Hello,

We run a group of carp lakes and hire bait boats to anglers by the day. Our bailiffs look after the fleet and mend it themselves. We would like 150 a year of a radio-controlled bait boat with GPS autopilot and depth sounder.

Each trip carries 1 kg of bait, at least a litre, and one rig on 0.30 to 0.35 mm line. At the spot all the bait must be gone within 3 seconds, and the line must let go by itself. Spots lie up to 250 m out. The boat should return to a stored spot within 3 m, do a dozen such drops on one charge, and reach 15 km/h empty. Anglers should also be able to send it off with a wet hand, without the handset, but rain or lake water must not start it.

Our margins are stony and shallow, so it must float loaded in 150 mm of water. If line winds into the drive, it must stop before it burns anything out. We fish at night, so we need to see where it is and which way it points. A boat may lie in the sun at 35 °C and go straight into water at 10 °C. It must stay dry inside.

Our lockers take 700 x 320 x 350 mm, aerial included. Empty, it should weigh no more than 5 kg, as people carry it along the bank one-handed.

It must work with our six-channel 2.4 GHz handsets. The lockers have 12.6 V, 5 A chargers with 5.5 x 2.1 mm barrel plugs. Charging must finish overnight without opening the boat. Bailiffs must be able to change battery, motor, servos and electronics with hand tools.

I understand you have machining, sheet metal, welding, printing and electronics assembly to hand, and suppliers for castings, mouldings, laminates, formed plastics, rubber and plating.

Regards,
Fisheries manager

**Design reasoning**

**What a day on the lake asks**

- Range: twelve drops at 250 m are 6 km. This sets the battery.
- Lifting: the loaded boat weighs about 5.1 kg. A quick lift at 3 g puts 150 N on the handle. For knocks I take 10 g, so a 0.9 kg battery pulls with 88 N.
- Bait: 1 kg, lifted from rest.
- Drive: propeller and rudder work among stones, weed and line.
- Shell: it must be sealed, yet bailiffs must get in.

**Four choices that shape the boat**

| Question | Taken | Alternative | Why it loses |
|---|---|---|---|
| How the bait leaves | Hopper tipping over the stern | Trapdoor through the bottom | A well of 142 x 107 mm, immersed about 55 mm, gives up 0.84 kg of lift, a sixth of the loaded boat. Its doors sit in weed |
| Drive | One propeller, one rudder | Two propellers, steered by their difference | Two shafts, seals and controllers to maintain, and two places for line to wind in |
| Motor heat | Aluminium block through the keel | Block on the inside of the hull | 2 mm of ABS under 42 x 42 mm is 6.7 K/W: 500 K at 75 W |
| Shells | Vacuum formed sheet | Injection moulding; hand-laid glass | Two large moulds serve only 150 boats a year; glass occupies its mould through every cure |

**A hopper that empties itself**

The tub is 142 x 107 mm at the floor, about 151 x 186 mm at the mouth and 55 mm deep: 1.18 litres. Its aft wall slopes at 47°. Tipped by 85°, that wall becomes a 38° chute, with its lip about 20 mm clear of the stern.

The bait's centre lies 66 mm ahead of the hinge: 1 kg x 9.81 x 0.066 = 0.65 N m. The tub adds less than 0.15. The servo is rated at 1.45 N m and stalls at 2.9. It drives through equal 20 mm cranks and an 85 mm link, which meets them at 45° to 130° over the whole travel, well away from dead centre. At stall the link carries 2.9 / (0.020 x sin 45°) = 205 N. A 6 mm square on the hinge pin takes the torque at about 66 MPa, so no set screw has to.

A printed clip on the front rim pinches the rig line under a springy leaf.

**Speed from one 47 mm propeller**

At 9,000 rpm a 45 mm pitch advances 24 km/h; less slip, I expect 19 km/h. The 800 rpm/V motor gives 0.012 N m per ampere, so its rated 0.45 N m takes 38 A and the 0.65 N m peak 54 A. Motor (55 A), controller, switch and fuse (60 A each) allow that. On an 11 V battery the speed falls to 19 x 11 / 12.6 = 16.6 km/h.

The 3.95 mm stainless shaft runs in two greased brass bushes, 198 mm apart between centres. Its first whirling speed is (π/2) x 4,910 m/s x 0.988 mm / (198 mm)² = 194 Hz, or 11,700 rpm. The unloaded motor reaches 10,080. The margin is thin, and the grease round the shaft and the overhung propeller lower it further, so the speed is to be worked out with both before release, with a third bush at mid-tube if it falls below 10,080. Smooth running at full speed is to be tested.

If half the 424 W of shaft power becomes thrust, that is 212 W / 5.3 m/s = 40 N, taken by a PTFE washer. Motor and bracket are seated on heat paste. At an estimated 0.65 K/W, 75 W of loss warms the stator by 49 K.

**Steering and stones**

The blade has about 1,800 mm². In a 6.75 m/s stream at full helm it sees 0.5 x 1,000 x 6.75² x 0.0018 x 1.2 = 49 N. Even at mid-chord, 10 mm behind the stock, that is 0.49 N m against the servo's rated 1.0. The stock bends at 49 x 23 / 6.05 = 186 MPa where it enters its tube; it is hardened 420 steel.

A stainless guard of 78 mm width surrounds the propeller with about 10 mm below the tips. Its screws end in blind nuts, so none opens a way into the hull.

**Dry inside, yet open to a bailiff**

The deck is bonded to the hull. Two large openings remain: a 148 x 220 mm hatch, and a 126 x 103 mm service opening under the hopper. Both seal on 4 mm foam. Spacers stop the covers at 2.7 mm, so the foam is squeezed by a third however hard someone tightens. Nine captive thumb screws, at most 82 mm apart, hold the hatch.

Cooling from 35 to 10 °C would pull 101 x 25 / 308 = 8 kPa on a sealed shell. A membrane vent under the hopper's rim lets air through and keeps water out.

**Pieces, materials and processes**

| Pieces | Material | Process and what it asks |
|---|---|---|
| Hull, hopper | ABS, 3 mm | Vacuum formed, routed: draft, round edges, thinner walls |
| Deck, hatch lid | HIPS, 3 mm | The same |
| Stern and keel beds, skeg, servo hanger, hinge block, carrier, trays, visor | ASA | Printed: a flat face to start on |
| Line clip, rudder blade, cradle | PETG | Printed; clip and cradle toe bend along the layers |
| Shelf, frames, service cover and frame | ABS | Laser cut: flat |
| Gaskets | Foam | Cut from sheet |
| Hatch frame, handle plate; handle | Aluminium 5052 | Laser cut; bent rod |
| Motor bed, bracket, tiller, lever | Aluminium 6061 | Milled, or cut from plate and drilled |
| Guard, links | Stainless 304 | Laser cut; guard bent and rolled |
| Propeller shaft, hinge pins; rudder stock | Stainless 303; 420 | Turned and ground; stock hardened |
| Tubes, bushes, sleeves, crank pin, nuts, grease port, dog | Brass C360 | Turned |
| Thrust washers | PTFE | Turned |
| Power and touch boards | FR4 | Etched and populated |

**Power, leads and compass**

Bought in are the motor, controller, servos, autopilot, sounder transducer, receiver, GPS, lamps and an 18 Ah pack. At 16 km/h, 6 km takes 0.375 h x 38 A = 14 Ah. A capped deck socket with its own 7.5 A fuse charges the pack. The 8 A regulator covers two servos at 3 A each plus 0.4 A of electronics.

The power board watches motor current and cuts the throttle when it jumps. The compass sits under the foredeck, about 145 mm from the motor between centres, and every motor-current lead lies against its return. The touch key works through the deck's side wall. A guard ring blocks it under water or a palm, and the autopilot heeds it only afloat.

**Building it and getting back in**

Beds, tubes and motor bed are bonded into the open hull; shaft, motor, rudder, guard and shelf follow. The deck is wired on the bench and then bonded on. The hopper drive, autopilot, power board and main fuse then pass through the two openings, and come out the same way. The pack goes in last, between the open halves of its strap.

**Check against the brief**

- Bait: met for volume, 1.18 litres against 1; 1 kg needs 0.8 of 1.45 N m.
- Drop within 3 s: the tip takes 85° / 60°/s = 1.4 s; whether wet bait slides off the 38° wall in the time left is to be tested.
- Line release: to be tested; about 2 N expected.
- 250 m radio reach and 3 m accuracy: to be tested.
- Twelve drops: 14 of 18 Ah by calculation; to be tested.
- 15 km/h: 16 to 19 expected; to be tested.
- Stopping on wound line, wet-hand start, and no start from rain or lake water: to be tested.
- 150 mm of water: about 125 mm estimated, guard included; to be tested.
- Locker: met, 625 x 285 x 313 mm with the hopper down, in 700 x 320 x 350.
- 5 kg: met on paper. The design mass is 3.6 kg, but the pieces add up nearer 4.1; to be weighed.
- One-handed carrying: not shown yet. The 150 N through handle, deck and seam, and the battery's 88 N on its trays and strap, are to be worked out and load-tested.
- Night: met in equipment, with two white headlights and two red stern strips; how well they read at 250 m is to be tested.
- Sun to cold lake, dry inside: to be tested.
- Handset: a six-channel 2.4 GHz receiver is fitted; pairing to be tested.
- Charging: 18 Ah / 5 A = 3.6 h plus the final taper, hatch shut. Over hours a fuse should carry only about 75% of its rating: a 5 A one only 3.75 A, while the charger's 5 A ask for 5 / 0.75 = 6.7 A. So the fuse is rated at 7.5 A and the socket at 8 A, and the leads have 0.75 mm² of copper. Their heat is to be tested on a warm night.
- Repairs: met for battery, motor, servos and the electronics on the shelf, except the regulator, which is taped just aft of the hatch's edge. The GPS, touch board, main switch and charge socket sit under the deck beyond that edge; changing all five by feel is to be tested.
- 150 a year: the processes suit it, with forming tools but no injection moulds; shop hours are to be tested on the first batch.

Weak spots that stay open: the washer that takes the ahead thrust runs at about 1.7 MPa and 9,000 rpm, lives on its grease, and needs guard and rudder off to change. At 2.7 m/s that makes 4.6 MPa m/s, where plain PTFE bears under 0.1 dry, so a thrust ball bearing must take its place before release. The shaft bushes are glued into a bonded tube; how a bailiff renews them is to be worked out. Loaded, the seam is only about 27 mm above still water, so its glue line must be tight, and each boat needs a leak test. Nine thumb screws make the hatch slow to open.

design.py (build123d, millimetres) builds the pieces and their assembly, and ends with product, the parts list, where each made piece names the folder of its shop programs. Its other words: bodies: what moves as one, the first standing still; joins: how the copies of a body hold; joints: a tree, each at 0 in the pose drawn; stops: copies that meet at the end of a range; loops: pins that close a linkage; cables: drawn only; order: each copy with the way it comes from, and how far; show: about six seconds of the product at work; stands: false if it is held, hung or bolted down; in_place: wound, tied or threaded where it sits; carries: the load of its use; yearly: how many are made in a year; spec: the ratings, loads, sizes and flows of such a product; turn: leaves its place by turning; drives: what moves each axis; tools: tool points with their payload; balances: it walks, flies, swims or balances. Part 1 of 3:

FILE: design.py
import functools
import math

from build123d import *

# x is to starboard, y forward from the transom, z up from the bottom of the guard.

# Shells, vacuum formed from 3 mm sheet
SHEET = 3
WALL, SKIRT_WALL, LID_WALL = 2, 1.9, 2.8  # what the draw leaves of the sheet
BOND, BEDDING = 0.1, 0.2  # glue line, and the thicker bed under fittings on the curved deck
KEEL, SEAM = 63, 152
FLOOR, HULL_TOP = KEEL + WALL + BOND, SEAM - BOND
ENTRY = 38  # half angle of the bow in plan
# Waterlines: z, half beam, stern y, bow y, corner radius, nose radius
TOPSIDES = [(60, 106, 10.5, 530, 12, 16), (92, 124.5, 7, 564, 15, 18), (124, 132, 3.5, 586, 17, 20), (156, 134.2, 0, 604, 18, 22)]
DECK_SIDES = [(140, 137, -4.5, 611, 18, 23), (180, 127, 8.5, 587, 16, 21), (220, 117, 21.5, 550, 14, 19)]
FLANGE = (142, -9, 613, 27, 31)  # half beam, stern y, bow y, corner radius, nose radius
SKIRT, SKIRT_R, LIP_INSET = 5, 4.5, 4.5
STATIONS = range(-10, 611, 31)
PAD_HALF, PAD_STEP = 42, 14
RUNNER_X, RUNNER_DEPTH, PANEL_TOP, CHINE_R = 104, 8, 86, 4.5
DECK_TOP, DECK_FLAT, DECK_FALL, SHOULDER_R = 209.5, 106, 0.5, 6
WELL_FLOOR, WELL_HALF, WELL_FRONT, WELL_DRAFT, WELL_RAKE = 155.5, 81, 179, 5, 10
STRIP_X, STRIP_FOOT, STRIP_END, STRIP_W, STRIP_T = 102.5, 170, 186, 4, 2.5
GROOVE_DEPTH, GROOVE_FLOOR, GROOVE_KNEE, GROOVE_TOE = 2, 5, 9, 0.3
STRIP_LEAD_Y = STRIP_END - 6

# Hatch and deck fittings
COAMING = (91, 226, 480, 24, 56)  # as FLANGE
COAMING_TOP, COAMING_DRAFT = 217, 20
HATCH_RIM, LID_INSET, LID_DOME, DOME_INSET, DOME_CORNER = 17, 2.5, 13, 32, 44
HATCH_SCREWS = [(0, 236)] + [(side * x, y) for x, y in ((77, 240), (81, 314), (70, 389), (29, 460)) for side in (-1, 1)]
GASKET_T, PLATE_T = 4, 3
SPACER_D, SPACER_BORE, SPACER_L = 8, 4.3, 2.5  # spacers are bedded on the same face as the foam, so the formed wall has no part in its squeeze
GASKET_SEATED = SPACER_L + BEDDING
COVER_Y, COVER_SIZE, COVER_RIM, COVER_CORNER = 109.5, (154, 131), 14, 9  # service cover in the floor of the well
COVER_SCREWS = [(i * (COVER_SIZE[0] - COVER_RIM) / 2, COVER_Y + j * (COVER_SIZE[1] - COVER_RIM) / 2) for i in (-1, 0, 1) for j in (-1, 0, 1) if i or j]
NUT_D, NUT_L, NUT_HEAD, NUT_THREAD, NUT_BORE = 7, PLATE_T - 0.2, (10, 6.5), 6, (3.3, 7.1)
NUT_HOLE = NUT_D + 2 * BOND
THUMB_L, THUMB_THREAD, THUMB_WAIST = 12, 4.5, 2.8
SEAL_T, SEAL_SEATED = 2, 1.5
LOOM_CLIPS = [(80, 336), (61, 412)]
HANDLE_Y, HANDLE_SPAN, HANDLE_D, HANDLE_R, HANDLE_LEG, HANDLE_THREAD, HANDLE_PLATE = 216, 110, 10, 30, 20, 13, (124, 28)
SWITCH_AT, SOCKET_AT, AERIAL_AT = (82, 209.5), (-73, 210), (-92, 210)
SOCKET_FLANGE, SOCKET_L, CAP_D, CAP_T, TETHER = (10, 2), 13, 13, 2.5, (4, 1)
TOUCH_Y, TOUCH_Z, TOUCH_SIZE, TOUCH_SOCKET = 225, 178, (32, 44), (0, -17)  # in the port side wall, which sheds water and lies away from the handle
SWITCH_HOLE, SOCKET_HOLE, AERIAL_HOLE, LEAD_HOLE = 12.2, 8.2, 6.5, 4
LAMP_X, LAMP_Y, LAMP_Z, LAMP_D, LAMP_L, LAMP_LEAD_X, LAMP_LEAD_Y = 13, 546, 193, 16, 14, 3.5, 501
VISOR = [(492, 11, 196), (504, 17, 199.5), (524, 23, 202.5), (LAMP_Y, 25, 204)]  # y, half width, top
GPS_Y, GPS_SIZE = 528, (36, 36, 11)
VENT_Z, VENT_HOLE, VENT_D, VENT_T = 190, 8, 19, 0.3  # the sealed hull breathes through the well's front wall, under the hopper's rim

# Hopper: y from the aft edge of its floor, z from the floor
TUB_DEPTH, TUB_CORNER, MOUTH_R, RIM_R = 55, 3, 3.6, 8
TUB_HALF, TUB_AFT, TUB_FORE = (71, 75.5), (0, 51), (107, 135)  # at the floor and at the mouth
RIM_HALF, RIM_AFT_HALF, RIM_AFT, RIM_FORE, RIM_BOW, RIM_CORNER = 85.5, 84.5, 55, 157, 5.5, 10
TUB_SCREW_X, TUB_SCREW_UP = 38, 23.5  # across, and up the aft wall
AFT_WALL_EXTRA = 0.1  # the screw heads seat on a wall that forms this much thicker than it is drawn
TUB_SCREW_HEAD = (6.5, 1)
CLIP_Y, CLIP_W, CLIP_L, CLIP_BASE, CLIP_H, CLIP_CORNER = 144, 21, 11, 3, 10, 1.3
CLIP_TAB_FOOT, CLIP_TAB_TOP = (20.4, 7), (9, 5.3)  # width and depth
CLIP_WINDOW, CLIP_ROOF = (6.4, 1.8), 8.3
CLIP_MOUTH, CLIP_THROAT, CLIP_LAND = 1, 0.2, 1.5  # slit for a line of 0.3 to 0.35
CLIP_SCREWS = [(x, 2) for x in (-6.5, 6.5)]
HINGE_Y, HINGE_Z, TIP = 24, 170.5, 85
TUB_AT = (0, 19.3, -3)  # from the hinge, hopper lowered
AFT_SLOPE = math.degrees(math.atan2(TUB_DEPTH, TUB_AFT[1]))

# Hopper hinge and drive
CRADLE_HALF, CRADLE_HUB, SADDLE_HALF, TOE_T = 79.2, 8, 48, 3.6
PIN_D, PIN_L, PIN_X, TONGUE_T, PIN_HOLES = 7.95, 50, 54, 5, (6, 19)
TONGUE_L = CRADLE_HALF - PIN_X
SQUARE, SQUARE_PLAY, SQUARE_PILOT, SQUARE_L, SQUARE_ANGLE, PIN_NOSE, PIN_WAY = 6, 0.05, 6.2, 10, 50, 1.5, 8.6  # the pin's square end in the lever
HINGE_BUSH_D, HINGE_BUSH_BORE, HINGE_BUSH_L, HINGE_BUSH_X = 13, 8, 12, 81
HINGE_GLAND, HINGE_WASHER = (10.4, 2), (16, 8.4, 1.6)  # for an O-ring 7.5 x 1.5; M8 nylon washer
BLOCK_LIP, BLOCK_R, BLOCK_L = 1, 9.5, 30
BLOCK_X = HINGE_BUSH_X + HINGE_BUSH_L + BLOCK_LIP
LEG_T, LEVER_PLAY, NEST_R, NEST_ARC = 6, 0.4, (9, 13), (155, 295)  # the nest holds the lever in line while the pin is out
HANGER_FOOT, HANGER_STRIP_X = (62, 92), 88.5  # ahead of the hinge; outboard face of the strip that is bonded to the well's wall
GUIDE_AT, GUIDE_SIZE, GUIDE_REST, GUIDE_PLAY = 57, (14, 18), 4.5, 0.5  # backs the link and carries it while the servo is out
LEDGE, LEDGE_SEAT, LEDGE_HOOK, LEDGE_X = (12, 12), 6, 19, 49
CARRIER_T, CARRIER_SIZE, CARRIER_EAR, CARRIER_SCREW, CARRIER_SCREW_X = 8, (57, 28), (74, 8), 33, 55
ACCESS_HOLE = 10  # in the well's wall, in line with the link's upper screw when the hopper is tipped
FEET, FOOT_H = [(-50, 135), (50, 135)], 4.5

# Servo linkages: two parallelograms
CRANK, LINK_L, HOPPER_LINK_L, LINK_W, LINK_T, LINK_FALL = 20, 60, 85, 10, 2, 42
ARM_T, ARM_END_R, LEVER_HUB_R, TILLER_HUB_R = 8, 4.5, 8.5, 6.5
PIVOT_D, PIVOT_PLAY, SLEEVE_L, SLEEVE_BORE, SLEEVE_FLANGE = 5, 0.05, 2.3, 3.1, (8, 0.8)
CRANK_PIN_D, CRANK_PIN_L = 6, 3.5  # wider than the head of its screw, so that it slides out of the link with the servo
SERVO_SIZE, SERVO_OFFSET, SERVO_LUG, SERVO_LUG_T, HORN_FOOT, HORN_TOP = (40, 20, 38), 10, 11, 2.5, 2.2, 8
SERVO_HOLES = [(SERVO_OFFSET + x, y) for x in (-24, 24) for y in (-5, 5)]  # standard servo, 48 x 10
LEVER_X = BLOCK_X + LEVER_PLAY
HOPPER_LINK_X = LEVER_X - (SLEEVE_L + LINK_T) / 2
HOPPER_SERVO_X = LEVER_X - SLEEVE_L - HORN_TOP
CARRIER_X = HOPPER_SERVO_X - SERVO_LUG + SERVO_LUG_T
PIN_ANGLE = TIP - AFT_SLOPE
LEVER_ANGLE = PIN_ANGLE + SQUARE_ANGLE

# Shaft line: distances run forward along the shaft from the propeller's centre
PROP_D, PROP_PITCH, PROP_BLADES, PROP_HUB_D, PROP_HUB_L = 47, 45, 3, 11, 14
PROP_Y, PROP_Z, SHAFT_ANGLE, BLADE_ANGLE = 118, 35, 12, 76
SHAFT_D, SHAFT_L, SHAFT_AT, SHAFT_THREAD, SHAFT_FLAT = 3.95, 257, -14, 9, 1.5
SHAFT_FLATS = [(22, 28), (240, 245), (250, 255)]  # closed at both ends, so that no set screw can slide off
DOG_L, DOG_TONGUE = 8, (3, 2.5)
WASHER_D, WASHER_BORE, WASHER_T, THRUST_PLAY = 9, 4.1, 1, 0.1
TUBE_D, TUBE_BORE, TUBE_L, TUBE_BED = 8, 5, 208, 8.4
TUBE_AT = PROP_HUB_L / 2 + DOG_L + THRUST_PLAY + WASHER_T
COLLAR_D, COLLAR_L, COLLAR_AT = 11, 6, TUBE_AT + TUBE_L + WASHER_T + THRUST_PLAY
BUSH_SEAT, BUSH_D, BUSH_BORE, BUSH_L = 6, 5.96, 4, 10
PORT_AT, PORT_D, PORT_L, PORT_FOOT, PORT_BORE, PORT_THREAD, GREASE_HOLE = 190, 12, 20, 6.5, 3.3, 8, 3
COUPLING_AT, COUPLING_D, COUPLING_L, COUPLING_SCREWS = 234, 16, 25, (4.5, 20.5)
MOTOR_AT, MOTOR_D, MOTOR_L, MOTOR_PCD = 270, 42, 50, 25
BRACKET_T, BRACKET_R, BRACKET_FOOT, BRACKET_EAR, BRACKET_BORE, BRACKET_SCREWS = 8, 18, 15, 10, 10, (-22.5, 22.5)
MOTOR_BED_Y, MOTOR_BED_W, MOTOR_BED_CORNER, MOTOR_BOSS, MOTOR_NOTCH = 381, 54, 12, (-8, 10), (34, 12)
MOTOR_BED_THREAD, MOTOR_BED_BORE = 7.2, (3.3, 8.3)
COOLER_W, COOLER_CORNER, COOLER_PLAY = 42, 6, 0.15  # the part of the motor bed that lies in the water
SLOT_Y, SLOT_W = (228, 281), 8.4
SOUNDER_Y, SOUNDER_HOLE = 443, 14.2

# Rudder and guard
RUDDER_Y, HELM = 84, 35
BLADE = [(KEEL - 1.5, 10, 30, 6), (22, 10, 30, 6), (15, 6, 17, 3)]  # z, ahead of and abaft the stock, thickness
STOCK_Z, STOCK_L, STOCK_FLATS = 27, 110, [(0, 30), (102, 110)]
TRUNK_D, TRUNK_L, TRUNK_SPIGOT, GLAND = 10, 65, 3, 1.6
TRUNK_Z = FLOOR - TRUNK_SPIGOT
TILLER_Z = TRUNK_Z + TRUNK_L + WASHER_T
GUARD_R, GUARD_T, GUARD_BEND_R, GUARD_FOOT_X = 39, 1.5, 1.5, 23
GUARD_TAIL, GUARD_AFT, GUARD_FORE, TAIL_W, HOOP_W, SPINE_W, RAIL_H = 83, 105, 150, 3.5, 4.5, 5, 10
TIE_ANGLE, TIE_W, TAIL_ANGLES = 36, 1.6, (12, 65)
GUARD_SCREWS = [(x, y) for x in (-27.5, 27.5) for y in (116, 139)]
GUARD_NUT_D, GUARD_NUT_HEAD, GUARD_NUT_THREAD, GUARD_NUT_BORE = 6, (12, 7), 5.5, (2.5, 6.5)

# Inside
BED_T, POST_D = 3, 9
SHELF_Z, SHELF_T, SHELF_HALF, SHELF_Y, SHELF_NOSE_HALF, SHELF_GAP = 92, 3, 88, (220, 304, 396, 438), 68, 29
SHELF_TOP = SHELF_Z + SHELF_T
SHELF_SCREWS = [(x, y) for x in (-20, 20) for y in (252, 290)]
FRAME_FOOT, FRAME_TAB, TAB_PLAY = [(50, 80.55), (68, 84.2), (86, 86.9)], (10, 5), 0.15
PACK_SIZE, PACK_Y, PACK_CORNER, STRAP_W, STRAP_T = (113, 57, 72), 338, 9, 20, 1.5
PACK_X = -12  # to port, against the weight of the hopper drive, so that the boat floats level
TRAY_X, TRAY_FLOOR, TRAY_H, TRAY_WALL = (31, 65), 4, 20, 3
STRAP_SLOT, STRAP_BAR, STRAP_FOLD, STRAP_LAP = 4.5, 9, 36, 80  # room between pack and bar; underside of the bar; lengths that cling
PACK_Z = SHELF_TOP + TRAY_FLOOR
XT60, XT30 = (16, 8.2, 3.5, 7.2), (10.2, 5.2, 2, 5)  # width, depth, diameter and pitch of the poles
POWER_SOCKET, CHARGE_SOCKET = (0, -20), (-8, 20)  # on top of the pack
BOARD_AT, BOARD_SIZE, BOARD_T, BOARD_CORNER, STANDOFF = (38, 274), (70, 60), 1.6, 2, 8
BOARD_HOLES = [(x, y) for x in (-30, 30) for y in (-25, 25)]
BOARD_SOCKETS = {"battery +": (16, 15.6), "battery -": (16, 8.4), "motor +": (-16, 15.6), "motor -": (-16, 8.4), "pilot": (-29, -11), "throttle": (-29, 3),
                 "regulator": (-17, -24), "headlights": (-6, -24), "port strip": (5, -24), "starboard strip": (16, -24)}
PILOT_AT, PILOT_SIZE, PILOT_HOLES, PILOT_HEADERS = (-36, 250), (62, 56, 32), [(0, -33), (0, 33)], 20
FUSE_AT, FUSE_HOLES, FUSE_STUDS = (-36, 294), [(-27, 0), (27, 0)], 13
ESC_AT, RECEIVER_AT, REGULATOR_AT, CHARGE_FUSE_AT = (47, 404), (-63, 396), (38, 231), (-39, 392)

# Holes
CLEAR = {2.2: 2.4, 3: 3.4, 4: 4.5, 5: 5.5}
PILOT_HOLE = {2.2: 1.9, 2.9: 2.3}
INSERT_D = 4

BOTTOM = (Align.CENTER, Align.CENTER, Align.MIN)
TOP = (Align.CENTER, Align.CENTER, Align.MAX)


def ramp(y, start, end, power):
    return max(0, (y - start) / (end - start)) ** power


def ease(y, start, end):
    s = min(max((y - start) / (end - start), 0), 1)
    return s * s * (3 - 2 * s)


def lean(degrees):
    return math.tan(math.radians(degrees))


def polar(radius, degrees):
    return radius * math.cos(math.radians(degrees)), radius * math.sin(math.radians(degrees))


def shifted(origin, points):
    return [(origin[0] + x, origin[1] + y) for x, y in points]


# Places that several pieces share
SHAFT = Pos(0, PROP_Y, PROP_Z) * Rot(SHAFT_ANGLE - 90, 0, 0)  # z along the shaft, -y up
BRACKET_SEAT = SHAFT * Pos(0, BRACKET_FOOT, MOTOR_AT - BRACKET_T / 2) * Rot(90, 0, 0)  # on the motor bed, z up
MOTOR_HOLES = [polar(MOTOR_PCD / 2, 45 + 90 * k) for k in range(4)]
RUDDER_SERVO = Pos(0, RUDDER_Y + LINK_L, TILLER_Z + ARM_T - HORN_TOP) * Rot(0, 0, -90)
SERVO_FROM_HINGE = polar(HOPPER_LINK_L, -LINK_FALL)
HINGE = Pos(0, HINGE_Y, HINGE_Z) * Rot(TIP, 0, 0)
TUB = HINGE * Pos(TUB_AT)
AFT_WALL = Rot(-AFT_SLOPE, 0, 0)  # in the tub: z into it, -y up the aft wall
STANDOFFS = shifted(BOARD_AT, BOARD_HOLES) + shifted(PILOT_AT, [(v, -u) for u, v in PILOT_HOLES]) + shifted(FUSE_AT, FUSE_HOLES)
TAB_X = FRAME_FOOT[0][0] + FRAME_TAB[0] / 2
TUB_SCREWS = [AFT_WALL * Pos(x, -TUB_SCREW_UP) for x in (-TUB_SCREW_X, TUB_SCREW_X)]


# ---------------------------------------------------------------- Outlines and forms of the shells

def plan(z, half, stern, bow, corner, nose, inset=0):
    """A boat-shaped outline: square stern, straight sides, two long arcs and a round nose."""
    half, stern, bow, corner, nose = half - inset, stern + inset, bow - inset, corner - inset, nose - inset
    cos, sin = polar(1, ENTRY)
    sweep_r = (half - nose * cos) / (1 - cos)
    waist = bow - nose - (sweep_r - nose) * sin
    x, y = nose * cos, bow - nose + nose * sin
    with BuildSketch(Plane.XY.offset(z)) as outline:
        with BuildLine():
            FilletPolyline((-half, waist), (-half, stern), (half, stern), (half, waist), radius=corner)
            RadiusArc((half, waist), (x, y), -sweep_r)
            RadiusArc((x, y), (-x, y), -nose)
            RadiusArc((-x, y), (-half, waist), -sweep_r)
        make_face()
    return outline.sketch


def waterlines(rows, inset):
    """The outlines of the rows, moved in by inset square to the sloping wall."""
    outlines = []
    for k, (z, half, stern, bow, corner, nose) in enumerate(rows):
        below, above = rows[max(k - 1, 0)], rows[min(k + 1, len(rows) - 1)]
        side, aft, fore = (inset * math.hypot(1, (above[i] - below[i]) / (above[0] - below[0])) for i in (1, 2, 3))
        outlines.append(plan(z, half - side, stern + aft, bow - fore, corner - inset, nose - inset))
    return outlines


def moved_in(corners, inset):
    """A polyline moved to its left."""
    points = [Vector(*p) for p in corners]
    normals = [Vector(0, 0, 1).cross((b - a).normalized()) for a, b in zip(points, points[1:])]
    return [p + (m + n) * (inset / (1 + m.dot(n))) for p, m, n in zip(points, normals[:1] + normals, normals + normals[-1:])]


def toward(a, b, distance):
    return a + (b - a).normalized() * min(distance, (b - a).length / 2)


def station(y, half_line, closed_at):
    """A section across the boat: a fair curve along the half line and its mirror, closed by a level line."""
    poles = [(-p.X, p.Y) for p in half_line[:0:-1]] + [(p.X, p.Y) for p in half_line]
    spans = len(poles) - 3
    with BuildSketch(Plane.XZ.offset(-y)) as section:
        with BuildLine():
            BSpline(poles, [0] * 3 + list(range(spans + 1)) + [spans] * 3, 3)
            Polyline(poles[-1], (poles[-1][0], closed_at), (poles[0][0], closed_at), poles[0])
        make_face()
    return section.sketch


def keel_height(y):
    return KEEL + 64 * ramp(y, 445, 610, 2.4)


def deck_height(y):
    return DECK_TOP - 44 * ramp(y, 290, 610, 2)


def on_foredeck(x, y):
    """A place on the foredeck, z square to it."""
    return Pos(x, y, deck_height(y)) * Rot(math.degrees(math.atan(deck_height(y + 0.5) - deck_height(y - 0.5))), 0, 0)


def bottom_station(y, inset):
    """Keel pad, bottom panel and edge runner; toward the bow they fade into a vee."""
    keel, pad = keel_height(y), PAD_HALF - 31 * ease(y, 360, 590)
    no_step, no_runner = 0.9 * ease(y, 400, 590), ease(y, 260, 440)
    step, depth = PAD_STEP * (1 - no_step), RUNNER_DEPTH * (1 - no_runner)
    x, top = RUNNER_X - 40 * ramp(y, 260, 610, 2), PANEL_TOP + 72 * ramp(y, 300, 610, 2.4)
    rise = (top - keel - step) / (x - pad)
    line = [(0, keel), (pad, keel),
            (pad + 1 + 7 * no_step, keel + step + 5 * rise * no_step),
            ((pad + x) / 2, (keel + step + top) / 2 + 2 * (1 - no_runner)),
            (x - 5, top - 5 * rise * no_runner),
            (x + 3, top - depth + 3 * rise * no_runner),
            (145, top - depth + (145 - x) * rise * no_runner)]
    a, b, c, d, e, f, g = moved_in(line, inset * math.hypot(1, keel_height(y + 1) - keel))
    return station(y, [a, toward(b, a, 18), toward(b, a, 9 - 1.5 * inset), b, c, toward(c, d, 9 + 2 * inset), d,
                       toward(e, d, 9 + inset), e, (e + f) / 2, f, toward(f, g, 9 - inset), (f + g) / 2, g], 280)


def crown_station(y, inset):
    """Flat top and falling shoulders; the flat narrows toward the bow."""
    top, flat = deck_height(y), DECK_FLAT - 96 * ramp(y, 200, 610, 1.9)
    a, b, c = moved_in([(0, top), (flat, top), (150, top - (150 - flat) * DECK_FALL)], -inset * math.hypot(1, deck_height(y + 1) - top))
    return station(y, [a, toward(b, a, 24), toward(b, a, 12) * 0.9 + b * 0.1, b, toward(b, c, 12), (b + c * 2) / 3, c], 60)


@functools.cache
def hull_form(inset):
    """The hull as a solid: its outside at inset 0, its room at WALL."""
    sides, bottom = waterlines(TOPSIDES, inset), [bottom_station(y, inset) for y in STATIONS]
    with BuildPart() as form:
        loft(sides)
        loft(bottom, mode=Mode.INTERSECT)
        split(bisect_by=Plane.YZ)
        fillet(form.faces().sort_by(Axis.Z)[0].edges().filter_by(lambda e: e.center().X > 1), CHINE_R - inset)
        mirror(about=Plane.YZ)
    return form.part


def well_side(z, inset):
    return WELL_HALF + (z - WELL_FLOOR) * lean(WELL_DRAFT) + inset * math.hypot(1, lean(WELL_DRAFT))


def well_form(inset):
    """The recess that the hopper lies in, open to the stern."""
    with BuildPart() as form:
        for z in (WELL_FLOOR - inset, DECK_TOP + 20):
            front = WELL_FRONT + (z - WELL_FLOOR) * lean(WELL_RAKE) + inset * math.hypot(1, lean(WELL_RAKE))
            with BuildSketch(Plane.XY.offset(z)), Locations((0, front)):
                Rectangle(2 * well_side(z, inset), 260, align=(Align.CENTER, Align.MAX))
        loft()
        fillet(form.edges().filter_by(lambda e: e.center().Z < DECK_TOP), 3 + inset)
    return form.part


def groove_line(depth, run_out=False):
    """Side view (y, z) of a light groove at that depth: up the aft wall and along the shoulder."""
    (z0, _, y0, *_), (z1, _, y1, *_) = DECK_SIDES[0], DECK_SIDES[-1]
    foot, knee = ((y0 + (y1 - y0) * (z - z0) / (z1 - z0), z) for z in (STRIP_FOOT, DECK_TOP))
    line = [foot, knee, (STRIP_END, DECK_TOP)]
    if run_out:
        line = [toward(Vector(foot), Vector(knee), -12), knee] + shifted(line[-1], [(4, 0), (20, 10)])
    return [(p.X, p.Y) for p in moved_in(line, -depth)]


def groove_form(inset):
    line, half = groove_line(GROOVE_DEPTH + inset, run_out=True), GROOVE_FLOOR / 2 + inset * lean(22.5)
    foot, knee, _ = (Vector(0, *p) for p in groove_line(GROOVE_DEPTH))
    up = (knee - foot).normalized()
    toe = Plane(foot - up * GROOVE_TOE, x_dir=(1, 0, 0), z_dir=up.rotate(Axis.X, 45))  # the groove ends square, just under the strip
    with BuildPart() as form:
        with BuildLine(Plane.YZ) as path:
            FilletPolyline(line, radius=[GROOVE_KNEE - inset, 7 + inset])
        with BuildSketch(Plane(path.line @ 0, x_dir=(1, 0, 0), z_dir=path.line % 0)):
            Polygon((half, 0), (-half, 0), (-half - 5, -5), (half + 5, -5), align=None)
        sweep(path=path.line)
        with Locations(toe.offset(-inset)):
            Box(40, 40, 20, align=TOP, mode=Mode.SUBTRACT)
    return form.part


def raised(outline, height, draft, edge_r):
    """A drafted boss that hangs from its top outline, with the top edge rounded."""
    with BuildPart() as boss:
        extrude(outline, amount=-height, taper=-draft)
        fillet(boss.edges().group_by(Axis.Z)[-1], edge_r)
    return boss.part


@functools.cache
def deck_form(inset):
    """The deck as a solid: its outside at inset 0, its room at WALL."""
    sides, crown = waterlines(DECK_SIDES, inset), [crown_station(y, inset) for y in STATIONS]
    well, groove = well_form(inset), groove_form(inset)
    coaming = raised(plan(COAMING_TOP - inset, *COAMING, inset * lean(45 - COAMING_DRAFT / 2)), 45, COAMING_DRAFT, 4 - inset)
    flange = raised(plan(SEAM + WALL - inset, *FLANGE, inset * SKIRT_WALL / WALL), 22, 3, SKIRT_R - inset)
    with BuildPart() as form:
        loft(sides)
        loft(crown, mode=Mode.INTERSECT)
        fillet(form.faces().sort_by(Axis.Z)[-1].edges(), SHOULDER_R - inset)
        add(well, mode=Mode.SUBTRACT)
        fillet(form.edges(Select.NEW), 5 - inset)
        with Locations((-STRIP_X, 0), (STRIP_X, 0)):
            add(groove, mode=Mode.SUBTRACT)
        add([coaming, flange])
    return form.part


def rim_outline(z=0, grow=0, aft=RIM_AFT):
    with BuildSketch(Plane.XY.offset(z)) as outline:
        with BuildLine():
            shoulder = RIM_FORE - RIM_BOW
            Polyline((-RIM_HALF, shoulder), (-RIM_AFT_HALF, -aft), (RIM_AFT_HALF, -aft), (RIM_HALF, shoulder))
            ThreePointArc((RIM_HALF, shoulder), (0, RIM_FORE), (-RIM_HALF, shoulder))
        make_face()
        fillet(outline.vertices(), RIM_CORNER)
        if grow:
            offset(amount=grow)
    return outline.sketch


@functools.cache
def tub_form(inset):
    """A block with the tub sunk into it: the upper face of the hopper at inset 0, its underside at WALL."""
    with BuildPart() as room:
        for z, bow in ((-inset, 0.2), (TUB_DEPTH + 5, 2.7)):
            half, aft, fore = (a + (b - a) * z / TUB_DEPTH + inset * math.hypot(1, (b - a) / TUB_DEPTH) for a, b in (TUB_HALF, TUB_AFT, TUB_FORE))
            with BuildSketch(Plane.XY.offset(z)):
                with BuildLine():
                    Polyline((half, fore - bow), (half, -aft), (-half, -aft), (-half, fore - bow))
                    ThreePointArc((-half, fore - bow), (0, fore), (half, fore - bow))
                make_face()
        loft()
        fillet(room.edges().filter_by(lambda e: e.center().Z < TUB_DEPTH), TUB_CORNER + inset)
    block = raised(rim_outline(TUB_DEPTH - inset, 3.5 - inset, RIM_AFT + 3), 75, 5, RIM_R - inset)
    with BuildPart() as form:
        add(block)
        add(room.part, mode=Mode.SUBTRACT)
        fillet(form.faces().filter_by(Plane.XY).sort_by(Axis.Z)[-1].inner_wires()[0].edges(), MOUTH_R - inset)
    return form.part


def lid_form(inset):
    """The dome of the hatch lid, from the underside of its flange at z = 0."""
    half, aft, fore, _, nose = COAMING
    top = plan(LID_DOME + LID_WALL - inset, half, aft, fore, DOME_CORNER, nose, DOME_INSET + inset * lean(25))
    return raised(top, LID_DOME + LID_WALL + 1, 40, 9 - inset)


# ---------------------------------------------------------------- Formed pieces

def make_hull():
    outside, room, lip, window = hull_form(0), hull_form(WALL), plan(HULL_TOP, *FLANGE, LIP_INSET), cooler_window()
    with BuildPart() as hull:
        add(outside)
        split(bisect_by=Plane.XY.offset(HULL_TOP - 1), keep=Keep.BOTTOM)
        extrude(lip, amount=-WALL)
        add(room, mode=Mode.SUBTRACT)
        with BuildSketch(Plane.XY.offset(KEEL - 3)):
            with Locations((0, sum(SLOT_Y) / 2)):
                SlotOverall(SLOT_Y[1] - SLOT_Y[0], SLOT_W, rotation=90)
            add(window)
            for d, places in hull_holes():
                with Locations(*places):
                    Circle(d / 2)
        extrude(amount=8, mode=Mode.SUBTRACT)
    return hull.part


def cooler_window():
    with BuildSketch() as window, Locations((0, MOTOR_BED_Y)):
        RectangleRounded(COOLER_W + 2 * COOLER_PLAY, COOLER_W + 2 * COOLER_PLAY, COOLER_CORNER + COOLER_PLAY)
    return window.sketch


def hull_holes():
    return [(GUARD_NUT_D + 2 * BOND, GUARD_SCREWS), (TUBE_D + 2 * BOND, [(0, RUDDER_Y)]), (SOUNDER_HOLE, [(0, SOUNDER_Y)])]


def deck_holes():
    """Holes square to the deck: diameter, and their places on its outside."""
    return [(CLEAR[4], [Pos(x, y, COAMING_TOP) for x, y in HATCH_SCREWS] + [Pos(x, y, WELL_FLOOR) for x, y in COVER_SCREWS]),
            (CLEAR[5], [Pos(side * HANDLE_SPAN / 2, HANDLE_Y, DECK_TOP) for side in (-1, 1)]),
            (SWITCH_HOLE, [Pos(*SWITCH_AT, DECK_TOP)]), (SOCKET_HOLE, [Pos(*SOCKET_AT, DECK_TOP)]), (AERIAL_HOLE, [Pos(*AERIAL_AT, DECK_TOP)]),
            (LEAD_HOLE, lead_throughs()), (ACCESS_HOLE, [access_port()]), (VENT_HOLE, [vent_port()])]


def access_port():
    """On the starboard wall of the well, z into the well."""
    y, z = shifted((HINGE_Y, HINGE_Z), [polar(CRANK, LEVER_ANGLE)])[0]
    return Pos(well_side(z, 0), y, z) * Rot(0, WELL_DRAFT - 90, 0)


def vent_port():
    """On the front wall of the well, z into the well."""
    return Pos(0, WELL_FRONT + (VENT_Z - WELL_FLOOR) * lean(WELL_RAKE), VENT_Z) * Rot(90 - WELL_RAKE, 0, 0)


def lead_throughs():
    return [Pos(side * STRIP_X, STRIP_LEAD_Y, DECK_TOP - GROOVE_DEPTH) for side in (1, -1)] + [on_foredeck(side * LAMP_LEAD_X, LAMP_LEAD_Y) for side in (1, -1)]


def cover_outline(z=0, inset=0):
    with BuildSketch(Plane.XY.offset(z)) as outline, Locations((0, COVER_Y)):
        RectangleRounded(COVER_SIZE[0] - 2 * inset, COVER_SIZE[1] - 2 * inset, max(COVER_CORNER - inset, 5))
    return outline.sketch


def make_deck():
    outside, room = deck_form(0), deck_form(WALL)
    openings = [plan(COAMING_TOP - 4, *COAMING, HATCH_RIM), cover_outline(WELL_FLOOR - 4, COVER_RIM)]
    with BuildPart() as deck:
        add(outside)
        split(bisect_by=Plane.XY.offset(SEAM - SKIRT))
        add(room, mode=Mode.SUBTRACT)
        for opening in openings:
            extrude(opening, amount=8, mode=Mode.SUBTRACT)
        for d, places in deck_holes():
            with BuildSketch(*[place * Pos(0, 0, -4) for place in places]):
                Circle(d / 2)
        with BuildSketch(*(Plane.YZ.offset(side * well_side(HINGE_Z, 1) - 4) for side in (-1, 1))), Locations((HINGE_Y, HINGE_Z)):
            Circle(HINGE_BUSH_D / 2 + BOND)
        extrude(amount=8, mode=Mode.SUBTRACT)
    return deck.part


def make_hopper():
    upper, under, rim = tub_form(0), tub_form(WALL), rim_outline()
    with BuildPart() as hopper:
        add(upper)
        add(under, mode=Mode.SUBTRACT)
        extrude(rim, amount=2 * TUB_DEPTH, both=True, mode=Mode.INTERSECT)
        with Locations(*TUB_SCREWS):
            Cylinder(CLEAR[3] / 2, 4 * WALL, mode=Mode.SUBTRACT)
        with Locations((0, CLIP_Y, TUB_DEPTH)), Locations(*CLIP_SCREWS):
            Cylinder(CLEAR[2.2] / 2, 4 * WALL, mode=Mode.SUBTRACT)
    return hopper.part


def make_hatch_lid():
    dome, room, flange = lid_form(0), lid_form(LID_WALL), plan(0, *COAMING, LID_INSET)
    with BuildPart() as lid:
        add(dome)
        split(bisect_by=Plane.XY.offset(1))
        extrude(flange, amount=LID_WALL)
        add(room, mode=Mode.SUBTRACT)
        with Locations(*HATCH_SCREWS):
            Cylinder(2, 3 * LID_WALL, mode=Mode.SUBTRACT)  # M4: each thumb screw is run through once, and then hangs in the lid by its waist
    return lid.part


# ---------------------------------------------------------------- Pieces cut from sheet

def plate(outer, thickness, holes, opening=None):
    """A flat piece with its holes as (diameter, places)."""
    with BuildPart() as piece:
        with BuildSketch():
            add(outer)
            if opening:
                add(opening, mode=Mode.SUBTRACT)
            for d, places in holes:
                with Locations(*places):
                    Circle(d / 2, mode=Mode.SUBTRACT)
        extrude(amount=thickness)
    return piece.part


def make_hatch_gasket():  # soft closed-cell foam, 40 kPa as it is squeezed
    return plate(plan(0, *COAMING, 3), GASKET_T, [(SPACER_D, HATCH_SCREWS)], plan(0, *COAMING, HATCH_RIM))


def make_hatch_frame():  # stiffens the coaming
    return plate(plan(0, *COAMING, 3.5), PLATE_T, [(NUT_HOLE, HATCH_SCREWS)], plan(0, *COAMING, HATCH_RIM))


def make_service_cover():  # over both servos; it lifts straight out when the hopper is tipped
    return plate(cover_outline(), SHEET, [(CLEAR[4], COVER_SCREWS)])


def make_service_gasket():
    return plate(cover_outline(), GASKET_T, [(SPACER_D, COVER_SCREWS)], cover_outline(0, COVER_RIM))


def make_service_frame():
    return plate(cover_outline(), PLATE_T, [(NUT_HOLE, COVER_SCREWS)], cover_outline(0, COVER_RIM))


def make_handle_plate():  # spreads the handle's pull and a knock on it under the deck
    return plate(RectangleRounded(*HANDLE_PLATE, 6), PLATE_T, [(CLEAR[5], [(side * HANDLE_SPAN / 2, 0) for side in (-1, 1)])])


def make_shelf():
    aft, fork, waist, nose = SHELF_Y
    half = [(SHELF_HALF, aft), (SHELF_HALF, waist), (SHELF_NOSE_HALF, nose), (SHELF_GAP, nose), (SHELF_GAP, fork)]
    with BuildPart() as shelf:
        with BuildSketch() as outline:
            Polygon(*half, *[(-x, y) for x, y in half[::-1]], align=None)
            fillet(outline.vertices(), 5)
            with Locations(*SHELF_SCREWS, *STANDOFFS):
                Circle(CLEAR[3] / 2, mode=Mode.SUBTRACT)
            with Locations((-TAB_X, PACK_Y), (TAB_X, PACK_Y)):
                Rectangle(FRAME_TAB[0] + 2 * TAB_PLAY, SHELF_T + 2 * TAB_PLAY, mode=Mode.SUBTRACT)
        extrude(amount=SHELF_T)
    return shelf.part


def make_frame():  # stands on a bottom panel under the pack; its tab passes the shelf and places a tray
    inner, middle, outer = FRAME_FOOT
    with BuildPart() as frame:
        with BuildSketch() as outline:
            with BuildLine():
                ThreePointArc(inner, middle, outer)
                Polyline(outer, (outer[0], SHELF_Z), (inner[0], SHELF_Z), inner)
            make_face()
            with Locations((TAB_X, SHELF_Z)):
                Rectangle(*FRAME_TAB, align=(Align.CENTER, Align.MIN))
            chamfer(outline.vertices().group_by(Axis.Y)[-1], 1)
        extrude(amount=SHELF_T / 2, both=True)
    return frame.part


def flat_link(length, far_eye):
    with BuildPart() as link:
        with BuildSketch():
            with Locations((length / 2, 0)):
                SlotCenterToCenter(length, LINK_W)
            for x, d in ((0, PIVOT_D), (length, far_eye)):
                with Locations((x, 0)):
                    Circle(d / 2, mode=Mode.SUBTRACT)
        extrude(amount=LINK_T)
    return link.part


def make_link():
    return flat_link(LINK_L, PIVOT_D)


def make_hopper_link():
    return flat_link(HOPPER_LINK_L, CRANK_PIN_D)


def arm_outline(hub_r, end_r):
    """Two circles a crank apart and their tangents."""
    angle = math.degrees(math.acos((hub_r - end_r) / CRANK))
    (x0, y0), (x1, y1) = polar(hub_r, angle), polar(end_r, angle)
    with BuildSketch() as outline:
        with BuildLine():
            ThreePointArc((x0, y0), (-hub_r, 0), (x0, -y0))
            Line((x0, -y0), (CRANK + x1, -y1))
            ThreePointArc((CRANK + x1, -y1), (CRANK + end_r, 0), (CRANK + x1, y1))
            Line((CRANK + x1, y1), (x0, y0))
        make_face()
    return outline.sketch


def make_hopper_lever():  # the hinge pin's square end slides into it
    outline = arm_outline(LEVER_HUB_R, ARM_END_R)
    with BuildPart() as lever:
        with BuildSketch():
            add(outline)
            Circle(SQUARE_PILOT / 2, mode=Mode.SUBTRACT)
            Rectangle(SQUARE, SQUARE, mode=Mode.SUBTRACT)
        extrude(amount=ARM_T)
        with Locations((CRANK, 0)):
            Hole(1.5)  # M3
    return lever.part


def make_tiller():
    outline = arm_outline(TILLER_HUB_R, ARM_END_R)
    with BuildPart() as tiller:
        extrude(outline, amount=ARM_T)
        with Locations((0, 0, ARM_T)):
            CounterSinkHole(BUSH_BORE / 2, BUSH_BORE / 2 + 0.3, counter_sink_angle=90)
        with Locations((CRANK, 0)):
            Hole(1.5)  # M3
        with Locations(Plane((0, 0, ARM_T / 2), z_dir=(-1, 0, 0))):
            Cylinder(1.5, TILLER_HUB_R, align=BOTTOM, mode=Mode.SUBTRACT)  # M3
    return tiller.part


def bracket_outline(allowance=0):
    """The motor bracket along the shaft, y down; the allowance is milled off its foot."""
    with BuildSketch() as outline:
        Circle(BRACKET_R)
        split(bisect_by=Plane.XZ)
        Rectangle(2 * BRACKET_R, BRACKET_FOOT, align=(Align.CENTER, Align.MIN))
        with Locations((0, BRACKET_FOOT - BRACKET_EAR)):
            Rectangle(MOTOR_BED_W, BRACKET_EAR + allowance, align=(Align.CENTER, Align.MIN))
        Circle(BRACKET_BORE / 2, mode=Mode.SUBTRACT)
    return outline.sketch


def make_motor_bracket():  # thick, to lead the stator's heat down to the motor bed; origin on the shaft
    outline = bracket_outline()
    with BuildPart() as bracket:
        extrude(outline, amount=BRACKET_T)
        with Locations(*MOTOR_HOLES):
            Hole(CLEAR[3] / 2)
        with Locations(*[Plane((x, BRACKET_FOOT, BRACKET_T / 2), z_dir=(0, 1, 0)) for x in BRACKET_SCREWS]):
            Hole(CLEAR[4] / 2)
    return bracket.part


def guard_tail():
    """The swept aft hoop of the guard as (angle from the bottom, y): its outline and its window."""
    blunt, root = TAIL_ANGLES
    spine = math.degrees(SPINE_W / 2 / GUARD_R)
    return ([(-5, GUARD_AFT), (-5, GUARD_TAIL), (blunt, GUARD_TAIL), (root, GUARD_AFT)],
            [(spine, GUARD_AFT), (spine, GUARD_TAIL + TAIL_W), (blunt - 1, GUARD_TAIL + TAIL_W), (root - 11, GUARD_AFT)])


def make_guard():  # origin on the axis of its hoops
    inner, top = GUARD_R - GUARD_T, KEEL - GUARD_R
    spine, tie = math.degrees(SPINE_W / 2 / GUARD_R), math.degrees(TIE_W / 2 / GUARD_R)
    outline, window = ([((GUARD_R - GUARD_T / 2) * math.sin(math.radians((0 if a == spine else a) - TIE_ANGLE)), -y) for a, y in part] for part in guard_tail())
    with BuildPart() as tail:
        with BuildSketch(Plane.XZ.offset(-GUARD_AFT)):
            Circle(GUARD_R)
            Circle(inner, mode=Mode.SUBTRACT)
            Rectangle(GUARD_R, GUARD_R, align=(Align.MIN, Align.MAX), mode=Mode.INTERSECT)
        extrude(amount=GUARD_AFT - GUARD_TAIL + 1)
        with BuildSketch(Plane(Rot(0, -TIE_ANGLE, 0) * Rot(180, 0, 0))):
            Polygon(*outline, align=None)
            Polygon(*window, align=None, mode=Mode.SUBTRACT)
        extrude(amount=2 * GUARD_R, mode=Mode.INTERSECT)
        with BuildSketch(Plane.XZ.offset(-GUARD_AFT)):  # half of the spine
            Circle(GUARD_R)
            Circle(inner, mode=Mode.SUBTRACT)
            Polygon((0, 0), polar(2 * GUARD_R, -90), polar(2 * GUARD_R, spine - 90), align=None, mode=Mode.INTERSECT)
        extrude(amount=GUARD_AFT - GUARD_TAIL)
    with BuildPart() as guard:
        with BuildSketch(Plane.XZ.offset(-GUARD_FORE)):
            with BuildLine():
                for r, z, bend in ((GUARD_R, top, GUARD_BEND_R + GUARD_T), (inner, top - GUARD_T, GUARD_BEND_R)):
                    CenterArc((0, 0), r, -90, 90)
                    FilletPolyline((r, 0), (r, z), (GUARD_FOOT_X, z), radius=bend)
                Line((0, -GUARD_R), (0, -inner))
                Line((GUARD_FOOT_X, top), (GUARD_FOOT_X, top - GUARD_T))
            make_face()
        extrude(amount=GUARD_FORE - GUARD_AFT)
        with BuildSketch(Plane.XZ.offset(HOOP_W - GUARD_FORE)):
            far = 2 * GUARD_R
            Polygon((0, 0), polar(far, spine - 90), polar(far, TIE_ANGLE - tie - 90), align=None)
            Polygon((1, 0), polar(inner - 2, TIE_ANGLE + tie - 90), polar(far, TIE_ANGLE + tie - 90), (far, top - RAIL_H), (1, top - RAIL_H), align=None)
        extrude(amount=GUARD_FORE - GUARD_AFT - 2 * HOOP_W, mode=Mode.SUBTRACT)
        add(tail.part)
        mirror(about=Plane.YZ)
        with Locations(*[(x, y, top) for x, y in GUARD_SCREWS]):
            Cylinder(CLEAR[3] / 2, 3 * GUARD_T, mode=Mode.SUBTRACT)
    return guard.part


def make_handle():
    half, height = HANDLE_SPAN / 2, HANDLE_LEG + HANDLE_R
    with BuildPart() as handle:
        with BuildLine(Plane.XZ):
            FilletPolyline((-half, 0), (-half, height), (half, height), (half, 0), radius=HANDLE_R)
        with BuildSketch(), Locations((-half, 0)):
            Circle(HANDLE_D / 2)
        sweep()
        with GridLocations(HANDLE_SPAN, 0, 2, 1):
            Cylinder(2.5, HANDLE_THREAD, align=BOTTOM, mode=Mode.SUBTRACT)  # M5
    return handle.part


def make_power_board():  # line protection, power distribution and light switching
    poles = [BOARD_SOCKETS[f"{pair} {pole}"] for pair in ("battery", "motor") for pole in "+-"]  # XT60
    return plate(RectangleRounded(*BOARD_SIZE, BOARD_CORNER), BOARD_T, [(3.2, BOARD_HOLES), (4.5, poles)])


def make_touch_board():  # senses a finger through the deck
    return plate(RectangleRounded(*TOUCH_SIZE, BOARD_CORNER), BOARD_T, [])


# ---------------------------------------------------------------- Milled piece

def make_motor_bed():  # its underside lies flush in the keel and gives the motor's heat to the lake; z = 0 is the bonded face of its flange
    seat, (aft, fore) = Pos(0, -MOTOR_BED_Y, -FLOOR) * BRACKET_SEAT, MOTOR_BOSS
    with BuildPart() as bed:
        with BuildSketch(), Locations((0, fore)):
            Rectangle(MOTOR_BED_W, fore - aft, align=(Align.CENTER, Align.MAX))
            SlotOverall(*MOTOR_NOTCH, mode=Mode.SUBTRACT)
        extrude(amount=20)
        split(bisect_by=Plane(seat), keep=Keep.BOTTOM)
        with BuildSketch():
            RectangleRounded(MOTOR_BED_W, MOTOR_BED_W, MOTOR_BED_CORNER)
        extrude(amount=BED_T)
        with BuildSketch():
            RectangleRounded(COOLER_W, COOLER_W, COOLER_CORNER)
        extrude(amount=KEEL - FLOOR)
        chamfer(bed.edges().group_by(Axis.Z)[0], 0.3)
        with Locations(*[seat * Pos(x, 0) for x in BRACKET_SCREWS]):
            Hole(MOTOR_BED_BORE[0] / 2, MOTOR_BED_BORE[1])
            Hole(2, MOTOR_BED_THREAD)  # M4
    return bed.part


# ---------------------------------------------------------------- Turned pieces, all

def rod(d, length, flats):
    """A shaft along z with flats that face -y."""
    with BuildPart() as shaft:
        Cylinder(d / 2, length, align=BOTTOM)
        chamfer(shaft.edges().filter_by(GeomType.CIRCLE), 0.4)
        for start, end in flats:
            with Locations((0, -SHAFT_FLAT, start)):
                Box(d, d, end - start, align=(Align.CENTER, Align.MAX, Align.MIN), mode=Mode.SUBTRACT)
    return shaft.part


def make_propeller_shaft():
    blank = rod(SHAFT_D, SHAFT_L, SHAFT_FLATS)
    with BuildPart() as shaft:
        Cylinder(2, SHAFT_THREAD, align=BOTTOM)  # M4
        chamfer(shaft.edges().sort_by(Axis.Z)[0], 0.4)
        add(blank)
    return shaft.part


def make_rudder_stock():
    return rod(SHAFT_D, STOCK_L, STOCK_FLATS)


def bushed_tube(d, length, top_seat, spigot=0):
    """Brass tube with a seat for a bush in each end."""
    with BuildPart() as tube:
        with Locations((0, 0, length)):
            Cylinder(d / 2, length - spigot, align=TOP)
        if spigot:
            Cylinder(TUBE_D / 2, spigot, align=BOTTOM)
        Hole(TUBE_BORE / 2)
        Cylinder(BUSH_SEAT / 2, BUSH_L, align=BOTTOM, mode=Mode.SUBTRACT)
        with Locations((0, 0, length)):
            Cylinder(BUSH_SEAT / 2, top_seat, align=TOP, mode=Mode.SUBTRACT)
        ends = tube.edges().filter_by(GeomType.CIRCLE).group_by(Axis.Z)
        chamfer(ends[0] + ends[-1], 0.3)
    return tube.part


def make_stern_tube():
    plain = bushed_tube(TUBE_D, TUBE_L, BUSH_L)
    with BuildPart() as tube:
        add(plain)
        with Locations(Plane.XZ.shift_origin((0, 0, PORT_AT))):
            Cylinder(GREASE_HOLE / 2, TUBE_D, align=BOTTOM, mode=Mode.SUBTRACT)
    return tube.part


def make_rudder_tube():  # its spigot passes the hull and its shoulder stands on it
    return bushed_tube(TRUNK_D, TRUNK_L, BUSH_L + GLAND, TRUNK_SPIGOT)


def sleeve(d, bore, length, flange=None, lead_in=0.3):
    """A bush from z = 0, with its flange (diameter, thickness) on top."""
    with BuildPart() as bush:
        Cylinder(d / 2, length, align=BOTTOM)
        if lead_in:
            chamfer(bush.edges().sort_by(Axis.Z)[0], lead_in)
        if flange:
            with Locations((0, 0, length)):
                Cylinder(flange[0] / 2, flange[1], align=BOTTOM)
        Hole(bore / 2)
    return bush.part


def make_shaft_bush():
    return sleeve(BUSH_D, BUSH_BORE, BUSH_L)


def make_hinge_bush():  # goes in from the well, and its gland opens there, so that bush and O-ring are changed from outside
    plain = sleeve(HINGE_BUSH_D, HINGE_BUSH_BORE, HINGE_BUSH_L)
    with BuildPart() as bush:
        add(plain)
        Cylinder(HINGE_GLAND[0] / 2, HINGE_GLAND[1], align=BOTTOM, mode=Mode.SUBTRACT)
        chamfer(bush.edges().group_by(Axis.Z)[0].sort_by(SortBy.RADIUS)[0], 0.3)  # leads the O-ring in
        chamfer(bush.edges().group_by(Axis.Z)[-1].sort_by(SortBy.RADIUS)[-1], 0.3)
    return bush.part

def make_pivot_sleeve():
    return sleeve(PIVOT_D - PIVOT_PLAY, SLEEVE_BORE, SLEEVE_L, SLEEVE_FLANGE, lead_in=0.2)


def make_crank_pin():
    return sleeve(CRANK_PIN_D - PIVOT_PLAY, SLEEVE_BORE, CRANK_PIN_L)


def make_thrust_washer():
    return sleeve(WASHER_D, WASHER_BORE, WASHER_T, lead_in=0)


def make_drive_dog():
    width, height = DOG_TONGUE
    with BuildPart() as dog:
        Cylinder(PROP_HUB_D / 2, DOG_L, align=BOTTOM)
        with BuildSketch():
            Circle(PROP_HUB_D / 2)
            Rectangle(PROP_HUB_D + 1, width, mode=Mode.INTERSECT)
        extrude(amount=-height)
        chamfer(dog.edges().sort_by(Axis.Z)[-1], 0.3)
        Hole(BUSH_BORE / 2)
        with Locations(Plane.XZ.shift_origin((0, 0, DOG_L / 2))):
            Cylinder(1.5, PROP_HUB_D, align=BOTTOM, mode=Mode.SUBTRACT)  # M3
    return dog.part


def make_grease_port():  # origin on the stern tube's axis
    with BuildPart() as port:
        with Locations((0, 0, -PORT_FOOT)):
            Cylinder(PORT_D / 2, PORT_L, align=BOTTOM)
        chamfer(port.edges().sort_by(Axis.Z)[-1], 0.5)
        Cylinder(TUBE_D / 2 + 0.05, 2 * PORT_D, rotation=(90, 0, 0), mode=Mode.SUBTRACT)
        Cylinder(PORT_BORE / 2, PORT_L, align=BOTTOM, mode=Mode.SUBTRACT)
        with Locations((0, 0, PORT_L - PORT_FOOT)):
            Cylinder(2, PORT_THREAD, align=TOP, mode=Mode.SUBTRACT)  # M4
    return port.part


def blind_nut(d, length, head, size, thread_l, bore):
    """A nut that is bonded in from behind; it is blind, so that no water follows the screw. Origin under the head."""
    with BuildPart() as nut:
        Cylinder(head[0] / 2, head[1], align=TOP)
        Cylinder(d / 2, length, align=BOTTOM)
        chamfer(nut.edges().sort_by(Axis.Z)[-1], 0.3)
        with Locations((0, 0, length)):
            Hole(bore[0] / 2, bore[1])
            Hole(size / 2, thread_l)
    return nut.part


def make_hatch_nut():  # M4; it ends inside its frame, and the screw clamps spacer, deck and frame against its head
    return blind_nut(NUT_D, NUT_L, NUT_HEAD, 4, NUT_THREAD, NUT_BORE)


def make_guard_nut():  # M3; its head seals the hole in the keel and is a dowel for the stern bed
    return blind_nut(GUARD_NUT_D, FLOOR - KEEL, GUARD_NUT_HEAD, 3, GUARD_NUT_THREAD, GUARD_NUT_BORE)


def make_hinge_pin():  # the tongue's faces look along x; with the cradle off, the pin pulls out into the well
    with BuildPart() as pin:
        Cylinder(PIN_D / 2, PIN_L, align=BOTTOM)
        chamfer(pin.edges().sort_by(Axis.Z)[0], 0.5)
        chamfer(pin.edges().sort_by(Axis.Z)[-1], PIN_NOSE)
        with GridLocations(TONGUE_T + PIN_D, 0, 2, 1):
            Box(PIN_D, PIN_D, TONGUE_L, align=BOTTOM, mode=Mode.SUBTRACT)
        with Locations(*[(0, 0, z) for z in PIN_HOLES]):
            Cylinder(1.5, PIN_D, rotation=(0, 90, 0), mode=Mode.SUBTRACT)  # M3
        with BuildSketch(Plane.XY.offset(PIN_L)):
            Circle(PIN_D)
            Rectangle(SQUARE - SQUARE_PLAY, SQUARE - SQUARE_PLAY, rotation=SQUARE_ANGLE, mode=Mode.SUBTRACT)
        extrude(amount=-SQUARE_L, mode=Mode.SUBTRACT)
    return pin.part


# ---------------------------------------------------------------- Printed pieces

def make_line_clip():
    """The window's roof is a leaf, free at its port end. The rig's loop is drawn sideways into the slit there, lifts the leaf by a tenth, and pulls out astern at about 2 N."""
    (width, height), front = CLIP_WINDOW, CLIP_L / 2
    floor = CLIP_ROOF - height
    mouth = (CLIP_TAB_FOOT[0] + (CLIP_TAB_TOP[0] - CLIP_TAB_FOOT[0]) * (floor - CLIP_BASE) / (CLIP_H - CLIP_BASE)) / 2
    with BuildPart() as clip:
        Box(CLIP_W, CLIP_L, CLIP_BASE, align=BOTTOM)
        for z, size in ((CLIP_BASE, CLIP_TAB_FOOT), (CLIP_H, CLIP_TAB_TOP)):
            with BuildSketch(Plane.XY.offset(z)), Locations((0, front)):
                Rectangle(*size, align=(Align.CENTER, Align.MAX))
        loft()
        with BuildSketch() as outline:
            Rectangle(CLIP_W, CLIP_L)
            chamfer(outline.vertices(), CLIP_CORNER)
        extrude(amount=CLIP_H, mode=Mode.INTERSECT)
        with BuildSketch(Plane.XZ):
            with Locations((0, floor)):
                Rectangle(width, height, align=(Align.CENTER, Align.MIN))
            with Locations((-width / 2, floor)):
                Polygon((0, 0), (0, CLIP_THROAT), (-CLIP_LAND, CLIP_THROAT), (width / 2 - mouth, CLIP_MOUTH), (width / 2 - mouth, 0), align=None)
        extrude(amount=CLIP_L, both=True, mode=Mode.SUBTRACT)
        with Locations(*CLIP_SCREWS):
            Cylinder(PILOT_HOLE[2.2] / 2, 5.2, align=BOTTOM, mode=Mode.SUBTRACT)
    return clip.part


def make_rudder_blade():  # origin on the stock
    with BuildPart() as blade:
        for z, ahead, abaft, thickness in BLADE:
            with BuildSketch(Plane.XY.offset(z)):
                with BuildLine():
                    Spline((0, ahead), (thickness / 2, 0), (0.5, -abaft), tangents=[(1, 0), (-0.15, -1)], tangent_scalars=[0.6, 1])
                    Line((0.5, -abaft), (0, -abaft))
                    mirror(about=Plane.YZ)
                make_face()
        loft(ruled=True)
        with BuildSketch(Plane.XY.offset(STOCK_Z)):  # keyed to the stock's flat
            Circle(BUSH_BORE / 2 + BOND)
        extrude(amount=BLADE[0][0] - STOCK_Z, mode=Mode.SUBTRACT)
        with Locations((SHAFT_FLAT + BOND, 0, STOCK_Z)):
            Box(0.6, 3, STOCK_FLATS[0][1] - 1, align=(Align.MIN, Align.CENTER, Align.MIN))
    return blade.part


def make_hopper_cradle():  # origin on the hinge, hopper lowered
    corner, wall = Vector(TUB_AT[1:]), Vector(polar(1, 180 - AFT_SLOPE))
    top, knee, toe = ((p.X, p.Y) for p in moved_in([tuple(corner + wall * 34), tuple(corner), tuple(corner + Vector(24, 0))], -WALL))
    outward = Vector(-wall.Y, wall.X)
    reach, back = -Vector(top).dot(outward), tuple(Vector(top) + outward * 2)[:2]
    across = Rot(-AFT_SLOPE, 0, 0)  # z toward the tub
    with BuildPart() as cradle:
        with BuildSketch(Plane.YZ):
            Circle(CRADLE_HUB)
            Rectangle(2 * CRADLE_HUB, reach, rotation=-AFT_SLOPE, align=(Align.CENTER, Align.MIN))
        extrude(amount=CRADLE_HALF, both=True)
        with BuildSketch(Plane.YZ):
            Polygon(top, back, polar(CRADLE_HUB - 0.5, 170), (0, 0.5 - CRADLE_HUB), (12, toe[1] - TOE_T), (toe[0], toe[1] - TOE_T), toe, knee, align=None)
        extrude(amount=SADDLE_HALF, both=True)
        for side in (-1, 1):
            with Locations(across * Pos(side * (PIN_X + TONGUE_L / 2), 0, PIN_D / 2 + BOND)):
                Box(TONGUE_L + 0.6, TONGUE_T + 0.2, 2 * CRADLE_HUB, align=TOP, mode=Mode.SUBTRACT)
            with BuildSketch(across * Pos(side * (PIN_X + TONGUE_L / 2), 0, 1.5 - CRADLE_HUB)):  # leads the tongue in
                Rectangle(TONGUE_L + 0.6, TONGUE_T + 0.2)
            extrude(amount=-2, taper=-40, mode=Mode.SUBTRACT)
            with Locations(*[across * Pos(side * (PIN_X + at), 0, 0) * Rot(-90, 0, 0) for at in PIN_HOLES]):
                Cylinder(CLEAR[3] / 2, 3 * CRADLE_HUB, mode=Mode.SUBTRACT)
                with Locations((0, 0, CRADLE_HUB - 1)):
                    Cylinder(3.2, 2, align=BOTTOM, mode=Mode.SUBTRACT)
        with Locations(*[Pos(TUB_AT) * screw * Pos(0, 0, -WALL) for screw in TUB_SCREWS]):
            Cylinder(INSERT_D / 2, 7, align=TOP, mode=Mode.SUBTRACT)
        with Locations((0, min(y for _, y in COVER_SCREWS) - HINGE_Y, toe[1])):  # clears a screw of the service cover
            Hole(5.5, 2 * TOE_T)
    return cradle.part


def well_wall():
    """The bonded face on the well's sloping wall, for a piece whose origin is on the hinge at BLOCK_X, z outboard."""
    return Plane(Pos(0, 0, well_side(HINGE_Z, WALL + BOND) - BLOCK_X) * Rot(WELL_DRAFT, 0, 0))


def bush_seat():
    """The room for a hinge bush: it comes in from the well and stops at a lip, which the pin passes."""
    seat, wall = HINGE_BUSH_D / 2 + BOND, well_wall().origin.Z
    with BuildPart() as room:
        with BuildSketch(Plane.XZ):
            Polygon((0, wall - 1), (seat + 1.2, wall - 1), (seat, wall + 1.2), (seat, -BLOCK_LIP), (PIN_WAY / 2, -BLOCK_LIP), (PIN_WAY / 2, 2 * ARM_T), (0, 2 * ARM_T), align=None)
        revolve()
    return room.part


def make_hinge_block():  # port side
    seat = bush_seat()
    with BuildPart() as block:
        with BuildSketch(), Locations((-BLOCK_L / 2, 0)):
            SlotCenterToCenter(BLOCK_L, 2 * BLOCK_R)
        extrude(amount=HINGE_BUSH_X - BLOCK_X)
        split(bisect_by=well_wall())
        add(seat, mode=Mode.SUBTRACT)
    return block.part
